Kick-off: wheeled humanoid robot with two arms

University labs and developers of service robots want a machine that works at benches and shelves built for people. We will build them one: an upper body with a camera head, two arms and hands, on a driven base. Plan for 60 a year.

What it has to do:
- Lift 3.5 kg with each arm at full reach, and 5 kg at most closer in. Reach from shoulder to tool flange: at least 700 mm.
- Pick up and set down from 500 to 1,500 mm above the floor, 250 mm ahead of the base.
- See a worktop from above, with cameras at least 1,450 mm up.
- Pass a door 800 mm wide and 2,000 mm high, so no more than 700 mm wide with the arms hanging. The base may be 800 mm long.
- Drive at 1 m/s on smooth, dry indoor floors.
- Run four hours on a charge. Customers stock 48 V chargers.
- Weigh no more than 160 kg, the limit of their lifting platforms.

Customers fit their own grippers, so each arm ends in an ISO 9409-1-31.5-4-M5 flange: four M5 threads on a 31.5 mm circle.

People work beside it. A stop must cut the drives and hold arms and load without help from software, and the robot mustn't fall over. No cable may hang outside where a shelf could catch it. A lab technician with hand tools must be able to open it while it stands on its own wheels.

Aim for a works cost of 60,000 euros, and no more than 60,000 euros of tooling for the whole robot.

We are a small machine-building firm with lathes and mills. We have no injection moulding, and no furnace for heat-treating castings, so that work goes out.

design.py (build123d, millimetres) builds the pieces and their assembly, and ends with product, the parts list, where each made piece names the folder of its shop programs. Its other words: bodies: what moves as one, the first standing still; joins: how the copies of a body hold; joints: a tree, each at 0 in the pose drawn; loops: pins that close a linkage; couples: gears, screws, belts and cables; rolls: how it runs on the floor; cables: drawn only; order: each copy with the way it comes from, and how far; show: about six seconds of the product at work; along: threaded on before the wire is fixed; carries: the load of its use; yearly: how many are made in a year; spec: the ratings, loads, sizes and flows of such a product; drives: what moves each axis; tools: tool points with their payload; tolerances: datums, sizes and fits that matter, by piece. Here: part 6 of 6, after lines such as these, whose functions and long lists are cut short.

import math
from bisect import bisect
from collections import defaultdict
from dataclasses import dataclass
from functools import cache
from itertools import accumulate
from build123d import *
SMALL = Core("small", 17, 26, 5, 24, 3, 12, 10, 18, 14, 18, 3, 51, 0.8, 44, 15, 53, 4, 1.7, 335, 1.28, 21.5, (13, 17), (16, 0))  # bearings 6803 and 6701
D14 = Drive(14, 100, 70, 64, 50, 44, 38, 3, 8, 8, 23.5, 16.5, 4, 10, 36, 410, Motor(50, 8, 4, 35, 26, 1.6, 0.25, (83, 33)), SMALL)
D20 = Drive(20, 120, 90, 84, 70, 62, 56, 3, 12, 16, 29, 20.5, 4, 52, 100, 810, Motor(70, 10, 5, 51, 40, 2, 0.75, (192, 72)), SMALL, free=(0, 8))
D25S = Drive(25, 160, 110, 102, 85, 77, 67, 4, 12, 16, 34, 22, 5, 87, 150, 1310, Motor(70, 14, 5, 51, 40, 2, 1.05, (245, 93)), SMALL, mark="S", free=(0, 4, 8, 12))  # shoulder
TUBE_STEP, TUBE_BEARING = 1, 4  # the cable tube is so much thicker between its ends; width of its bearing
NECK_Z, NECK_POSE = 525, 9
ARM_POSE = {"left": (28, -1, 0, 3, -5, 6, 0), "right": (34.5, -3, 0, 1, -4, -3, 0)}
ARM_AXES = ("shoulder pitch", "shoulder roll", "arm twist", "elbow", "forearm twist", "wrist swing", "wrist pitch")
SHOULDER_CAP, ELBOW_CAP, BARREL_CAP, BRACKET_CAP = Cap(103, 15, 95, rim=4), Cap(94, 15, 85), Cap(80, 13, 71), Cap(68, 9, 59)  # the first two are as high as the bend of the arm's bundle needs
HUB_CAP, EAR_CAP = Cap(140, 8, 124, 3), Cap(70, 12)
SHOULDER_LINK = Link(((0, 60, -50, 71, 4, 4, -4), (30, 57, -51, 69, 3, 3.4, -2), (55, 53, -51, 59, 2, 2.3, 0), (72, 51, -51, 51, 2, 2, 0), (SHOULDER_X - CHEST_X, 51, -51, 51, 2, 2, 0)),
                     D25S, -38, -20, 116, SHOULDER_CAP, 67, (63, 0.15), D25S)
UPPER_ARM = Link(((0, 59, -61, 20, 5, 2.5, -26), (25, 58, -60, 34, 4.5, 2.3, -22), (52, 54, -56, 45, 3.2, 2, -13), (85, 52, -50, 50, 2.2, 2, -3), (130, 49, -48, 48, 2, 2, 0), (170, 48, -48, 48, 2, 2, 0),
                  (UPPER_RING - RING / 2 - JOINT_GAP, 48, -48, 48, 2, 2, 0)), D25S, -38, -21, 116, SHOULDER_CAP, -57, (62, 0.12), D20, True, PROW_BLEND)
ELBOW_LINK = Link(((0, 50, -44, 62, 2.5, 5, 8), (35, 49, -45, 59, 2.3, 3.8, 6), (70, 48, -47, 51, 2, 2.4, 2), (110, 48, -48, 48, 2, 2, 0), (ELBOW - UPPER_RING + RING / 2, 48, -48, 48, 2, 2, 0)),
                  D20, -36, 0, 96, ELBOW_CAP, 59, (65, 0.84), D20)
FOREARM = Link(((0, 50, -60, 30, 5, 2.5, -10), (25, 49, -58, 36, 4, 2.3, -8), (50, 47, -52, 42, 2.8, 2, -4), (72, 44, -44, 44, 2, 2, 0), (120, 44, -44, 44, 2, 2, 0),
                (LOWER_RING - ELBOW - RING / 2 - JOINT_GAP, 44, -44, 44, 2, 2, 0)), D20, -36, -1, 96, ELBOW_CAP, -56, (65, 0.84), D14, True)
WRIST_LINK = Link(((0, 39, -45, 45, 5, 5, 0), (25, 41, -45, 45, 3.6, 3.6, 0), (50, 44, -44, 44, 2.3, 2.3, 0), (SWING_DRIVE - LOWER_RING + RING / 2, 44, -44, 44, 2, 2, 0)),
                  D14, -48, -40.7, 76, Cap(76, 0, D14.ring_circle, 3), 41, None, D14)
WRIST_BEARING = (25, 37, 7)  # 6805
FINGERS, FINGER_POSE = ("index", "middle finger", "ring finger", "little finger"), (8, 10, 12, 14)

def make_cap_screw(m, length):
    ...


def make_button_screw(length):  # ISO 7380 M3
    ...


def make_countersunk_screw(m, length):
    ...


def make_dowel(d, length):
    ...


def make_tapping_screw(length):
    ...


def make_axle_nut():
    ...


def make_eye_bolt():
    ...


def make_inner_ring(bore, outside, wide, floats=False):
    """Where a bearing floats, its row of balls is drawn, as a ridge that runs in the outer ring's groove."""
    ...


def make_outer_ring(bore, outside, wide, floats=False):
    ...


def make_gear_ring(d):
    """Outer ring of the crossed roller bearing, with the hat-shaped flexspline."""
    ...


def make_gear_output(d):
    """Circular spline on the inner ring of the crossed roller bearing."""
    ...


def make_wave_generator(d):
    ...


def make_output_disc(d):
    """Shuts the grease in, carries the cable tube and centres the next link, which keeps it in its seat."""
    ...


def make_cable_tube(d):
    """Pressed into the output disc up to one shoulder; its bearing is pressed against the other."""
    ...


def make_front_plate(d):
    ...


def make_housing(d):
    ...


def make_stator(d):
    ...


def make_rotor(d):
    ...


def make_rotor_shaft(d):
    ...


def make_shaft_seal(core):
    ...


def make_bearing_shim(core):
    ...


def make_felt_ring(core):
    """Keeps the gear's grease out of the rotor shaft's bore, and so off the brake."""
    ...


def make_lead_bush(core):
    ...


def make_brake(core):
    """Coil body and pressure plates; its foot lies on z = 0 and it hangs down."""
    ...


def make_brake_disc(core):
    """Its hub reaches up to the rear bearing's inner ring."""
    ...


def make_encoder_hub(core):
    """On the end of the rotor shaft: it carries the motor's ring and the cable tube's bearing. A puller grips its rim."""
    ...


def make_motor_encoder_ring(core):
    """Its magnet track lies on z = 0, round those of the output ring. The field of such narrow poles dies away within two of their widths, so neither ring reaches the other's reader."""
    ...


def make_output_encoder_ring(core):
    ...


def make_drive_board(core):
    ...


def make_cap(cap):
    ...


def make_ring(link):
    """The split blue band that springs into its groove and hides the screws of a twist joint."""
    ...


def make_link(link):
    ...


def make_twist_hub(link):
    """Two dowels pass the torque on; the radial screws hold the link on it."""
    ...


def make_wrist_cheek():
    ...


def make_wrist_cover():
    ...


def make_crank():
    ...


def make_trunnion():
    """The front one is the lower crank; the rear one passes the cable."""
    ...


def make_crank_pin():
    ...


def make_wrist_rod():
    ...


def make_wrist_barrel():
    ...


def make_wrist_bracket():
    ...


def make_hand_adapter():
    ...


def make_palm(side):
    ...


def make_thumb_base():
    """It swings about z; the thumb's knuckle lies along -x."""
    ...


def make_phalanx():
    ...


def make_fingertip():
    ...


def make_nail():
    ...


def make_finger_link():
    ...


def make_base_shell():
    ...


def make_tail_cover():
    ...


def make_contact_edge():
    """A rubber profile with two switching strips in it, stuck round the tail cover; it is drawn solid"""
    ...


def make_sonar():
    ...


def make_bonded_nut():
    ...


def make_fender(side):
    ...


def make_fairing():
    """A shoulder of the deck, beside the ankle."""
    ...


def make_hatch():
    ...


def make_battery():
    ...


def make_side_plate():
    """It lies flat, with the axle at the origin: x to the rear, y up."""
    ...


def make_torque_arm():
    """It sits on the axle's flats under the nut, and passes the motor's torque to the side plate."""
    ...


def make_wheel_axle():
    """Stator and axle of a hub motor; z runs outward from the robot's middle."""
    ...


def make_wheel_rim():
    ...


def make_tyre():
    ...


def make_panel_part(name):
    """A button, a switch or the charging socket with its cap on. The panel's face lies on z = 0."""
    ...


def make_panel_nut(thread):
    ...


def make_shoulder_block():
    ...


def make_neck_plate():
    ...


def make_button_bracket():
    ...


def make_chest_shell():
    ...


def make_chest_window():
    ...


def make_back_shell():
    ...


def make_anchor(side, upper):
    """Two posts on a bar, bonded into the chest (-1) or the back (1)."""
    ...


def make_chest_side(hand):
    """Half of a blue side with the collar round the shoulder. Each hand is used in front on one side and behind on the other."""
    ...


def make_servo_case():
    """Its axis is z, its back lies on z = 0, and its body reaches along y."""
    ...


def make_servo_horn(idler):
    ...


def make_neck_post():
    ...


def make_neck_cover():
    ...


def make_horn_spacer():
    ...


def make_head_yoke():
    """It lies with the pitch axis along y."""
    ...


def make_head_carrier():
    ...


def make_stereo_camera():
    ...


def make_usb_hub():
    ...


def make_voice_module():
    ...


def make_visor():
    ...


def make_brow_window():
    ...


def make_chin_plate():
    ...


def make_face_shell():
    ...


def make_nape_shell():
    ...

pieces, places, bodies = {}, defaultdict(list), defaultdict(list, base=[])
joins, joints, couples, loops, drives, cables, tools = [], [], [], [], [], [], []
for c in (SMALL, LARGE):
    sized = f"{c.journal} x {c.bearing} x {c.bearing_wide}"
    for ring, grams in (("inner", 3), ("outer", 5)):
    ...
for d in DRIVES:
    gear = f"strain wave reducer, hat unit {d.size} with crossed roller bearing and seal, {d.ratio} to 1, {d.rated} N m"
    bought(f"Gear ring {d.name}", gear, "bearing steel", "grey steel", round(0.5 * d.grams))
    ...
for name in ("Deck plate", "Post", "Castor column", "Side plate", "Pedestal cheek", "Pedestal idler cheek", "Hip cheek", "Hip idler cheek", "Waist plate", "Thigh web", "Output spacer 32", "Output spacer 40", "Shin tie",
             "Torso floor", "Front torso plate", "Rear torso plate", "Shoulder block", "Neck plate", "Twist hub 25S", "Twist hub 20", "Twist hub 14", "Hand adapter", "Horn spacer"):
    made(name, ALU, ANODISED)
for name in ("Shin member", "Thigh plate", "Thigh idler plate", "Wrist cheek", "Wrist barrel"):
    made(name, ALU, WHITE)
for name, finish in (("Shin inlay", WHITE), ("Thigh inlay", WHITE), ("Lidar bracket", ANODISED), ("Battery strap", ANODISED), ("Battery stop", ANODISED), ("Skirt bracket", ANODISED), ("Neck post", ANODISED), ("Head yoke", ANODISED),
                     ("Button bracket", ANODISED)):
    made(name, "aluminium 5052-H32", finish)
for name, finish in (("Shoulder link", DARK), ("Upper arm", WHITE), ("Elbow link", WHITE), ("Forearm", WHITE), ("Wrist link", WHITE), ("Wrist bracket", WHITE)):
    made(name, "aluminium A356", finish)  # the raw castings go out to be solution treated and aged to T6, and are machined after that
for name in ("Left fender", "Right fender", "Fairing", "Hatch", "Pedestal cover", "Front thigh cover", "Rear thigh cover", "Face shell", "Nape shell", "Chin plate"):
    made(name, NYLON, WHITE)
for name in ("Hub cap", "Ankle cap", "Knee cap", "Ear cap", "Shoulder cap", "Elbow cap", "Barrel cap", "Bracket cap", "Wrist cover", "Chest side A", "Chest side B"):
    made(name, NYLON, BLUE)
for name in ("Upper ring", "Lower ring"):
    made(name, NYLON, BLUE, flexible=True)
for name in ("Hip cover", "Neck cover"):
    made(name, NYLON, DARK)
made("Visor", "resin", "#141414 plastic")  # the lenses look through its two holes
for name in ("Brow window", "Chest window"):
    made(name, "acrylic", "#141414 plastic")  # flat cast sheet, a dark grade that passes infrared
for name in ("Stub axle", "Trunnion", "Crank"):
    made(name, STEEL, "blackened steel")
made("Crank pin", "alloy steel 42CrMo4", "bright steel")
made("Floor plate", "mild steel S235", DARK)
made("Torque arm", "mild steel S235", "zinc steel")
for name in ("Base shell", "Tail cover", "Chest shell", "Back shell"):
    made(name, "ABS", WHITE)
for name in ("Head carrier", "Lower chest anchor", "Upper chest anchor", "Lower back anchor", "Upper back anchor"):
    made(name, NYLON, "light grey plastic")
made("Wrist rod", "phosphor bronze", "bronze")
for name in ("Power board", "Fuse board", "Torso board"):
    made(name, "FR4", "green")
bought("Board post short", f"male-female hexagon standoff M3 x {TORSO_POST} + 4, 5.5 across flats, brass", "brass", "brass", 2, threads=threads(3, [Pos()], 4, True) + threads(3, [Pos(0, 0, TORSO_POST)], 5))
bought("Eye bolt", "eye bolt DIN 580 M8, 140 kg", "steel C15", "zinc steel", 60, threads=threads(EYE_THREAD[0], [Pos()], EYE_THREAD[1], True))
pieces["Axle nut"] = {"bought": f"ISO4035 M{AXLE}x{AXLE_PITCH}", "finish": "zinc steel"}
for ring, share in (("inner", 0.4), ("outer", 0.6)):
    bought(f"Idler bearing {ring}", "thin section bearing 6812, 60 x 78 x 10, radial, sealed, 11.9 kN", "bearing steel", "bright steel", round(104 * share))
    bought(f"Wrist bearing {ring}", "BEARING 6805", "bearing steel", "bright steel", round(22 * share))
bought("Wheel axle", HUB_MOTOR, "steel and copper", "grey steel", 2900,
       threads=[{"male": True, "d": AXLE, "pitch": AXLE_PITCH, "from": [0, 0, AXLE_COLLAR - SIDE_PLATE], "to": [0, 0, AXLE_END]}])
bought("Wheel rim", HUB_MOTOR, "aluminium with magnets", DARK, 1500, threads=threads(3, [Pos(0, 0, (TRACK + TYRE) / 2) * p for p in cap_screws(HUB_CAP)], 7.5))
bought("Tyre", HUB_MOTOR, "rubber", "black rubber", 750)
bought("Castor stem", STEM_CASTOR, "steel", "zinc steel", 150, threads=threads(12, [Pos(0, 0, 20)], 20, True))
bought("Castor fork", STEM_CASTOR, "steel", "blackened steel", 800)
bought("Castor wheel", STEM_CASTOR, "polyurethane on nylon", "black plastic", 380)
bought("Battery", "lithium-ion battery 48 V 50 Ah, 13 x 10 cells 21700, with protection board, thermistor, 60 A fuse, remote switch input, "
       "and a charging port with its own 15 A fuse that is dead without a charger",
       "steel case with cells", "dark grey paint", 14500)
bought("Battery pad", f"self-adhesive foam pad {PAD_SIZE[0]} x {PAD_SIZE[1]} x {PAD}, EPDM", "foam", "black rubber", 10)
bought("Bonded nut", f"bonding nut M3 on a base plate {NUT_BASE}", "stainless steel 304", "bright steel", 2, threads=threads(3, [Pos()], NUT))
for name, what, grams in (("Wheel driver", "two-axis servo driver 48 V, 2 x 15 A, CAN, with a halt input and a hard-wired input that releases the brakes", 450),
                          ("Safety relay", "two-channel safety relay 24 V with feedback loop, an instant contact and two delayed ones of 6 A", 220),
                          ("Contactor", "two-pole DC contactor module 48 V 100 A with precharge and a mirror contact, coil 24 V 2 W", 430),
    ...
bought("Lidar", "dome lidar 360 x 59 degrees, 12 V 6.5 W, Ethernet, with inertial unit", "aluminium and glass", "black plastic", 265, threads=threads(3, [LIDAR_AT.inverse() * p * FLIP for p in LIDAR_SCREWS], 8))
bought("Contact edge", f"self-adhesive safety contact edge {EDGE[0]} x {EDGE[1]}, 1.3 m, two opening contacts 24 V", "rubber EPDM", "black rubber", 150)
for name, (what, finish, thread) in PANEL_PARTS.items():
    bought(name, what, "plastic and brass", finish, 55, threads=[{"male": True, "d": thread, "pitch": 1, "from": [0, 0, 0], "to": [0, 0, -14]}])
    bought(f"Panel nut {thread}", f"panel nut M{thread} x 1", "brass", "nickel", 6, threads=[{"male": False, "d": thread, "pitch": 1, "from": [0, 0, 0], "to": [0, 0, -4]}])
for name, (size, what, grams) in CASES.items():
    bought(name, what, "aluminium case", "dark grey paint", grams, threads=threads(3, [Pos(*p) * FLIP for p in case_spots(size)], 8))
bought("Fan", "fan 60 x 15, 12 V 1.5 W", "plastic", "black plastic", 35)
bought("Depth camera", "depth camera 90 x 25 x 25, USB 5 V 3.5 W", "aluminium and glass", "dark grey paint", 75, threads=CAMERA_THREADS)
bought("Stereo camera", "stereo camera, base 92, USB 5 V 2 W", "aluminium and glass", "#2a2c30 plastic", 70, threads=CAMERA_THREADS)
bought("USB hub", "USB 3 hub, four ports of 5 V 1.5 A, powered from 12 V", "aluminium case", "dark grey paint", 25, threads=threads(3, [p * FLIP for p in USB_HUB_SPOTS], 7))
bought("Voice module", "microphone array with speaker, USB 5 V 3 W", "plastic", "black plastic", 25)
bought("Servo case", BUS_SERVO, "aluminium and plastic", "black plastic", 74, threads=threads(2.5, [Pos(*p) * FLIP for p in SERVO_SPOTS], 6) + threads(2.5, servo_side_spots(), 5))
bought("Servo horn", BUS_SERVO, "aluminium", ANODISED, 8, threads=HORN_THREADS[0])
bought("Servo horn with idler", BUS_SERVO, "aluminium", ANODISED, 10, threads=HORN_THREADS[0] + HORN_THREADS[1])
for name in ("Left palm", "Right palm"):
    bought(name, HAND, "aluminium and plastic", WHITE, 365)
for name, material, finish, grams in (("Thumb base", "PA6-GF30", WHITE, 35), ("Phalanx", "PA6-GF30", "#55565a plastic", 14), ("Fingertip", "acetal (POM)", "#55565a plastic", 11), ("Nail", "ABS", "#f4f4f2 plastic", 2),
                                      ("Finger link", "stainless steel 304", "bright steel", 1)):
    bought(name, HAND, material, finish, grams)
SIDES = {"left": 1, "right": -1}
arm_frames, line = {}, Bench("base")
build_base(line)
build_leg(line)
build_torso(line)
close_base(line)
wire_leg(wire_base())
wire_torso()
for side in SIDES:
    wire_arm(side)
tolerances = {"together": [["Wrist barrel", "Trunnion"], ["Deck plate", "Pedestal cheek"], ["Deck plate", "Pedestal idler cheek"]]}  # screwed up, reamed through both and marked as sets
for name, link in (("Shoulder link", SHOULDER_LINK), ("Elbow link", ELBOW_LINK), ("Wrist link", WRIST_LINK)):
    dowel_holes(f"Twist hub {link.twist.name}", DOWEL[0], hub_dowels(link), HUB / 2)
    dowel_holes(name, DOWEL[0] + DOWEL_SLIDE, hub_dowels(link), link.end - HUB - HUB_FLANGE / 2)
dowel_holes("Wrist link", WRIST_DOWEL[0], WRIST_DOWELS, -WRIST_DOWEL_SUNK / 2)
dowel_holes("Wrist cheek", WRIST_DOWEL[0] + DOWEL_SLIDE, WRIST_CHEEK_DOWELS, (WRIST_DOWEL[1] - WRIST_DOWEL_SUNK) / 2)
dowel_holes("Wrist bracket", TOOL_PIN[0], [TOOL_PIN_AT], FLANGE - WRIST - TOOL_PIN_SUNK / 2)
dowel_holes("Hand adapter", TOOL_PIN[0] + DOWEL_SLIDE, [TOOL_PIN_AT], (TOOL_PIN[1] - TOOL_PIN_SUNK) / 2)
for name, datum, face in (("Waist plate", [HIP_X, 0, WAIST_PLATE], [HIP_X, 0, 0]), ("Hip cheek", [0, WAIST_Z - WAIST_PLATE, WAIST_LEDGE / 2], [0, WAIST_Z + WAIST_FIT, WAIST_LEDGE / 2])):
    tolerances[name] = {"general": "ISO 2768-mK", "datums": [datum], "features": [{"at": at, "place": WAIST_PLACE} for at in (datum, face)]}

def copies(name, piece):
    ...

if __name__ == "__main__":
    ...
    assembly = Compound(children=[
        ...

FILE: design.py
        *copies("Button bracket", make_button_bracket()),  # Button bracket
        *copies("Stop button", make_panel_part("Stop button")),  # Stop button
        *copies("Panel nut 22", make_panel_nut(22)),  # Panel nut 22
        *copies("Release button", make_panel_part("Release button")),  # Release button
        *copies("Screw M5x14", make_cap_screw(5, 14)),  # Screw M5x14
        *copies("Shoulder block", make_shoulder_block()),  # Shoulder block
        *copies("Eye bolt", make_eye_bolt()),  # Eye bolt
        *copies("Housing 25S", make_housing(D25S)),  # Housing 25S
        *copies("Stator 25S", make_stator(D25S)),  # Stator 25S
        *copies("Rotor bearing small outer", make_outer_ring(SMALL.journal, SMALL.bearing, SMALL.bearing_wide)),  # Rotor bearing small outer
        *copies("Rotor bearing small inner", make_inner_ring(SMALL.journal, SMALL.bearing, SMALL.bearing_wide)),  # Rotor bearing small inner
        *copies("Rotor shaft 25S", make_rotor_shaft(D25S)),  # Rotor shaft 25S
        *copies("Rotor 25S", make_rotor(D25S)),  # Rotor 25S
        *copies("Bearing shim small", make_bearing_shim(SMALL)),  # Bearing shim small
        *copies("Front plate 25S", make_front_plate(D25S)),  # Front plate 25S
        *copies("Shaft seal small", make_shaft_seal(SMALL)),  # Shaft seal small
        *copies("Gear ring 25S", make_gear_ring(D25S)),  # Gear ring 25S
        *copies("Gear output 25S", make_gear_output(D25S)),  # Gear output 25S
        *copies("Wave generator 25S", make_wave_generator(D25S)),  # Wave generator 25S
        *copies("Output disc 25S", make_output_disc(D25S)),  # Output disc 25S
        *copies("Felt ring small", make_felt_ring(SMALL)),  # Felt ring small
        *copies("Cable tube 25S", make_cable_tube(D25S)),  # Cable tube 25S
        *copies("Lead bush", make_lead_bush(SMALL)),  # Lead bush
        *copies("Brake small", make_brake(SMALL)),  # Brake small
        *copies("Brake disc small", make_brake_disc(SMALL)),  # Brake disc small
        *copies("Encoder hub small", make_encoder_hub(SMALL)),  # Encoder hub small
        *copies("Motor encoder ring small", make_motor_encoder_ring(SMALL)),  # Motor encoder ring small
        *copies("Tube bearing small outer", make_outer_ring(SMALL.tube, SMALL.tube_bearing, TUBE_BEARING)),  # Tube bearing small outer
        *copies("Tube bearing small inner", make_inner_ring(SMALL.tube, SMALL.tube_bearing, TUBE_BEARING)),  # Tube bearing small inner
        *copies("Output encoder ring small", make_output_encoder_ring(SMALL)),  # Output encoder ring small
        *copies("Drive board small", make_drive_board(SMALL)),  # Drive board small
        *copies("Screw M3x35", make_cap_screw(3, 35)),  # Screw M3x35
        *copies("Twist hub 25S", make_twist_hub(SHOULDER_LINK)),  # Twist hub 25S
        *copies("Shoulder link", make_link(SHOULDER_LINK)),  # Shoulder link
        *copies("Countersunk screw M4x12", make_countersunk_screw(4, 12)),  # Countersunk screw M4x12
        *copies("Shoulder cap", make_cap(SHOULDER_CAP)),  # Shoulder cap
        *copies("Screw M2.5x8", make_cap_screw(2.5, 8)),  # Screw M2.5x8
        *copies("Upper arm", make_link(UPPER_ARM)),  # Upper arm
        *copies("Housing 20", make_housing(D20)),  # Housing 20
        *copies("Stator 20", make_stator(D20)),  # Stator 20
        *copies("Rotor shaft 20", make_rotor_shaft(D20)),  # Rotor shaft 20
        *copies("Rotor 20", make_rotor(D20)),  # Rotor 20
        *copies("Front plate 20", make_front_plate(D20)),  # Front plate 20
        *copies("Gear ring 20", make_gear_ring(D20)),  # Gear ring 20
        *copies("Gear output 20", make_gear_output(D20)),  # Gear output 20
        *copies("Wave generator 20", make_wave_generator(D20)),  # Wave generator 20
        *copies("Output disc 20", make_output_disc(D20)),  # Output disc 20
        *copies("Cable tube 20", make_cable_tube(D20)),  # Cable tube 20
        *copies("Twist hub 20", make_twist_hub(ELBOW_LINK)),  # Twist hub 20
        *copies("Elbow link", make_link(ELBOW_LINK)),  # Elbow link
        *copies("Countersunk screw M3x10", make_countersunk_screw(3, 10)),  # Countersunk screw M3x10
        *copies("Upper ring", make_ring(ELBOW_LINK)),  # Upper ring
        *copies("Elbow cap", make_cap(ELBOW_CAP)),  # Elbow cap
        *copies("Forearm", make_link(FOREARM)),  # Forearm
        *copies("Button screw M3x5", make_button_screw(5)),  # Button screw M3x5
        *copies("Housing 14", make_housing(D14)),  # Housing 14
        *copies("Stator 14", make_stator(D14)),  # Stator 14
        *copies("Rotor shaft 14", make_rotor_shaft(D14)),  # Rotor shaft 14
        *copies("Rotor 14", make_rotor(D14)),  # Rotor 14
        *copies("Front plate 14", make_front_plate(D14)),  # Front plate 14
        *copies("Gear ring 14", make_gear_ring(D14)),  # Gear ring 14
        *copies("Gear output 14", make_gear_output(D14)),  # Gear output 14
        *copies("Wave generator 14", make_wave_generator(D14)),  # Wave generator 14
        *copies("Output disc 14", make_output_disc(D14)),  # Output disc 14
        *copies("Cable tube 14", make_cable_tube(D14)),  # Cable tube 14
        *copies("Screw M3x30", make_cap_screw(3, 30)),  # Screw M3x30
        *copies("Twist hub 14", make_twist_hub(WRIST_LINK)),  # Twist hub 14
        *copies("Wrist link", make_link(WRIST_LINK)),  # Wrist link
        *copies("Dowel 3x10", make_dowel(3, 10)),  # Dowel 3x10
        *copies("Lower ring", make_ring(WRIST_LINK)),  # Lower ring
        *copies("Wrist barrel", make_wrist_barrel()),  # Wrist barrel
        *copies("Barrel cap", make_cap(BARREL_CAP)),  # Barrel cap
        *copies("Wrist cheek", make_wrist_cheek()),  # Wrist cheek
        *copies("Wrist bearing outer", make_outer_ring(*WRIST_BEARING)),  # Wrist bearing outer
        *copies("Wrist bearing inner", make_inner_ring(*WRIST_BEARING)),  # Wrist bearing inner
        *copies("Trunnion", make_trunnion()),  # Trunnion
        *copies("Dowel 4x16", make_dowel(4, 16)),  # Dowel 4x16
        *copies("Screw M3x25", make_cap_screw(3, 25)),  # Screw M3x25
        *copies("Crank", make_crank()),  # Crank
        *copies("Wrist rod", make_wrist_rod()),  # Wrist rod
        *copies("Crank pin", make_crank_pin()),  # Crank pin
        *copies("Wrist cover", make_wrist_cover()),  # Wrist cover
        *copies("Screw M2.5x16", make_cap_screw(2.5, 16)),  # Screw M2.5x16
        *copies("Wrist bracket", make_wrist_bracket()),  # Wrist bracket
        *copies("Bracket cap", make_cap(BRACKET_CAP)),  # Bracket cap
        *copies("Dowel 5x10", make_dowel(5, 10)),  # Dowel 5x10
        *copies("Hand adapter", make_hand_adapter()),  # Hand adapter
        *copies("Screw M5x16", make_cap_screw(5, 16)),  # Screw M5x16
        *copies("Left palm", make_palm(1)),  # Left palm
        *copies("Thumb base", make_thumb_base()),  # Thumb base
        *copies("Phalanx", make_phalanx()),  # Phalanx
        *copies("Finger link", make_finger_link()),  # Finger link
        *copies("Fingertip", make_fingertip()),  # Fingertip
        *copies("Nail", make_nail()),  # Nail
        *copies("Countersunk screw M3x8", make_countersunk_screw(3, 8)),  # Countersunk screw M3x8
        *copies("Right palm", make_palm(-1)),  # Right palm
        *copies("Neck plate", make_neck_plate()),  # Neck plate
        *copies("Servo case", make_servo_case()),  # Servo case
        *copies("Servo horn", make_servo_horn(idler=False)),  # Servo horn
        *copies("Screw M2.5x14", make_cap_screw(2.5, 14)),  # Screw M2.5x14
        *copies("Neck post", make_neck_post()),  # Neck post
        *copies("Screw M2x6", make_cap_screw(2, 6)),  # Screw M2x6
        *copies("Servo horn with idler", make_servo_horn(idler=True)),  # Servo horn with idler
        *copies("Neck cover", make_neck_cover()),  # Neck cover
        *copies("Horn spacer", make_horn_spacer()),  # Horn spacer
        *copies("Head yoke", make_head_yoke()),  # Head yoke
        *copies("Screw M2x18", make_cap_screw(2, 18)),  # Screw M2x18
        *copies("Head carrier", make_head_carrier()),  # Head carrier
        *copies("USB hub", make_usb_hub()),  # USB hub
        *copies("Stereo camera", make_stereo_camera()),  # Stereo camera
        *copies("Voice module", make_voice_module()),  # Voice module
        *copies("Face shell", make_face_shell()),  # Face shell
        *copies("Visor", make_visor()),  # Visor
        *copies("Chin plate", make_chin_plate()),  # Chin plate
        *copies("Brow window", make_brow_window()),  # Brow window
        *copies("Ear cap", make_cap(EAR_CAP)),  # Ear cap
        *copies("Tapping screw 13", make_tapping_screw(13)),  # Tapping screw 13
        *copies("Nape shell", make_nape_shell()),  # Nape shell
        *copies("Chest side A", make_chest_side(1)),  # Chest side A
        *copies("Chest side B", make_chest_side(-1)),  # Chest side B
        *copies("Chest shell", make_chest_shell()),  # Chest shell

        *copies("Lower chest anchor", make_anchor(-1, upper=False)),  # Lower chest anchor
        *copies("Upper chest anchor", make_anchor(-1, upper=True)),  # Upper chest anchor
        *copies("Chest window", make_chest_window()),  # Chest window
        *copies("Back shell", make_back_shell()),  # Back shell
        *copies("Lower back anchor", make_anchor(1, upper=False)),  # Lower back anchor
        *copies("Upper back anchor", make_anchor(1, upper=True)),  # Upper back anchor
        *copies("Base shell", make_base_shell()),  # Base shell
        *copies("Left fender", make_fender(1)),  # Left fender
        *copies("Right fender", make_fender(-1)),  # Right fender
        *copies("Bonded nut", make_bonded_nut()),  # Bonded nut
        *copies("Button screw M3x8", make_button_screw(8)),  # Button screw M3x8
        *copies("Fairing", make_fairing()),  # Fairing
        *copies("Screw M4x14", make_cap_screw(4, 14)),  # Screw M4x14
        *copies("Side plate", make_side_plate()),  # Side plate
        *copies("Torque arm", make_torque_arm()),  # Torque arm
        *copies("Axle nut", make_axle_nut()),  # Axle nut
        *copies("Wheel axle", make_wheel_axle()),  # Wheel axle
        *copies("Wheel rim", make_wheel_rim()),  # Wheel rim
        *copies("Tyre", make_tyre()),  # Tyre
        *copies("Hub cap", make_cap(HUB_CAP)),  # Hub cap
        *copies("Hatch", make_hatch()),  # Hatch
        *copies("Button screw M3x10", make_button_screw(10)),  # Button screw M3x10
        *copies("Battery", make_battery()),  # Battery
        *copies("Tail cover", make_tail_cover()),  # Tail cover
        *copies("Contact edge", make_contact_edge()),  # Contact edge
        *copies("Key switch", make_panel_part("Key switch")),  # Key switch
        *copies("Sonar", make_sonar()),  # Sonar
        *copies("Panel nut 18", make_panel_nut(18)),  # Panel nut 18
        *copies("Main switch", make_panel_part("Main switch")),  # Main switch
        *copies("Charging socket", make_panel_part("Charging socket")),  # Charging socket
        *copies("Panel nut 20", make_panel_nut(20)),  # Panel nut 20
    ])

ARM_JOINTS = {side: [f"{side} {axis}" for axis in ARM_AXES] for side in SIDES}


def arms(**sides):
    return {joint: angle - drawn for side, angles in sides.items() for joint, angle, drawn in zip(ARM_JOINTS[side], angles, ARM_POSE[side])}


def grip(side, angle):
    return {f"{side} thumb": angle / 6, **{f"{side} {finger}": angle for finger in FINGERS}}


product = {
    "name": "Wheeled dual-arm humanoid robot",
    "yearly": 60,
    "pieces": {name: pieces[name] for name in places},
    "bodies": dict(bodies),
    "joins": joins,
    "joints": joints,
    "loops": loops,
    "couples": couples,
    "drives": drives,
    "tools": tools,
    "tolerances": tolerances,
    "carries": [{"on": [f"{side.capitalize()} palm-1"], "newtons": 49} for side in SIDES],  # 5 kg in each hand at most
    "rolls": {"along": [0, -1, 0], "wheels": [["left wheel", "Tyre-1"], ["right wheel", "Tyre-2"], ["left castor wheel", "Castor wheel-1"], ["right castor wheel", "Castor wheel-2"]]},
    # Rails. Battery: 48 V 50 Ah (54.6 V full), 60 A fuse, switched on by the main switch. Its red and black leads go to the power board.
    #   It is charged through a port with its own 15 A fuse, which is dead until a charger closes the socket's pilot contact; the battery then shuts its output, so the robot can't drive off.
    #   48 V, always on: through fuses of 15 and 7.5 A to the two converters.
    #   48 V for the drives: from the power board through both contactors and back (orange), then through fuses to the wheel driver (20 A), the leg's trunk (25 A), the arms' riser (20 A)
    #     and the brake chopper (15 A, from 56 V). The torso board fuses each arm with 10 A. The controller keeps the leg under 18 A and each arm under 8 A.
    #   24 V 20 A, from its converter (red, 2 x 4 mm2) to the fuse board: safety relay, wheel driver, leg's logic and buffer battery 2 A each (0.5 mm2), torso 7.5 A (1 mm2), brakes' rail 10 A (1.5 mm2).
    #     The torso board goes on with 3 A for each arm's logic and hand, 2 A for the controller and 5 A for the release button. Logic and hands take 6 A at most.
    #   The brakes' rail, 24 V 8 A, through the second pole of both contactors and back to the fuse board (yellow): wheels 0.8 A (2 A fuse), leg and waist 3 A (5 A), arms 4.2 A (5 A).
    #     Each joint's board lifts its brake with 24 V for 0.3 s and then holds it with 12 V, by PWM: all brakes together then take 62 W.
    #   12 V 20 A, from its converter (red, 2 x 2.5 mm2) to the fuse board: lidar 2 A, sonars 2 A, torso 10 A (1.5 mm2). There: computer 7.5 A, neck servos 5 A, USB hub 3 A, switch 2 A.
    # Each of the 18 joint motors has the driver board behind it: three phases (orange), three Hall latches that give the rotor's angle at power-up (grey), the brake's output (red),
    #   and the readers of both encoder rings.
    #   The orange trunk (48 V on 2.5 mm2, 24 V, brakes' rail, CAN FD) runs board to board through ankle, knee and hip to the waist, and its bus on to the controller.
    #   From the torso board a black one runs through each arm (48 V on four pairs of 0.25 mm2, 24 V, brakes' rail, CAN FD) and on to its hand (24 V, CAN FD).
    #     Each of these wires has a 3 A contact of its own in the drives' plugs; at the torso board two share each 48 V contact.
    #   Hub motors: phases, encoder and brake to the wheel driver. It slows with 12 N m a wheel at most, as the brakes do: 1.7 m/s2.
    #     With the rated load it tips at 2.3 m/s2 (arms level) to 2.7 (carrying). Leaning 30 to 45 degrees with level, loaded arms it bears only 1.5 to 1.2, so the controller then creeps at 0.2 m/s.
    #   Six sonars (grey: 12 V, CAN) watch the flanks and the tail, which the lidar can't see; the base turns on the spot and reverses at 0.3 m/s at most, and only while they see nothing.
    #   The lidar's Ethernet (blue) runs through the stub axles to the switch, which joins computer and controller. Neck servos: 12 V and RS485 from the torso board.
    #   The head's cameras and voice module: USB to the hub, and from there to the computer. Chest camera: USB to the computer. Fans: the computer's two headers.
    # Stop: both channels of the safety relay (yellow) run through the button on the tail, the key switch, the contact edge and, by the 24 V riser and the torso board, the button on the back.
    #   Its instant contact makes controller and wheel driver halt; a second later each delayed one drops one contactor, and either contactor alone cuts 48 V and the brakes' rail.
    #   The brakes thus fall whatever a processor does. The contactors' mirror contacts lie in the relay's feedback loop, so it won't restart with one welded. The computers stay on.
    # Release: while the button on the back is held it feeds the arms' brakes through a diode, and a second diode keeps it from the leg's and the wheels'.
    #   The key switch works from the buffer battery, so also when the main one is flat. Its second position opens the stop loop, feeds the logic and frees the wheels, so that the robot can be pushed;
    #   held in its third it frees leg and waist too. A board that has its brakes' rail but no 48 V shorts its windings, so that its joint can be pushed aside and sinks slowly.
    # Through the joints run sleeved bundles of ETFE wires. Their contacts are crimped beforehand, and click into the plugs' housings once they are threaded.
    # Each bundle is drawn as one round cable without its plugs and ties, and a flat lead with its thickness
    "cables": cables,
    "order": line.steps,
    "show": [
        {"move": {"roll": 400, "neck yaw": -35, **arms(left=(20, 15, 85, 70, -80, 0, 0), right=(20, 15, 85, 70, -80, 0, 0))}, "seconds": 1.4},
        {"move": {"ankle": 25, "knee": 50, "hip": 45, "neck yaw": -NECK_POSE, "neck pitch": 25, **arms(left=(55, 5, 80, 35, -80, 15, 20), right=(55, 5, 80, 35, -80, 15, 20))}, "seconds": 1.4},
        {"move": {**grip("left", 26), **grip("right", 26)}, "seconds": 0.6},
        {"move": {"ankle": -10, "knee": -25, "hip": -15, "waist": 45, "neck yaw": 25, "neck pitch": 0, **arms(left=(35, 10, 80, 85, -80, 0, -20), right=(35, 10, 80, 85, -80, 0, -20))}, "seconds": 1.6},
        {"move": {**grip("left", 0), **grip("right", 0), "left thumb swing": 45, "right thumb swing": 45, **arms(right=(15, 80, 160, 80, -20, -25, 0))}, "seconds": 1.2},
    ],
    "spec": {"grams": 130000, "volts": 48, "run_hours": 4, "size": [610, None, 1700],
             "mates": [["Wrist bracket-1", "PCD 31.5"]]},
}
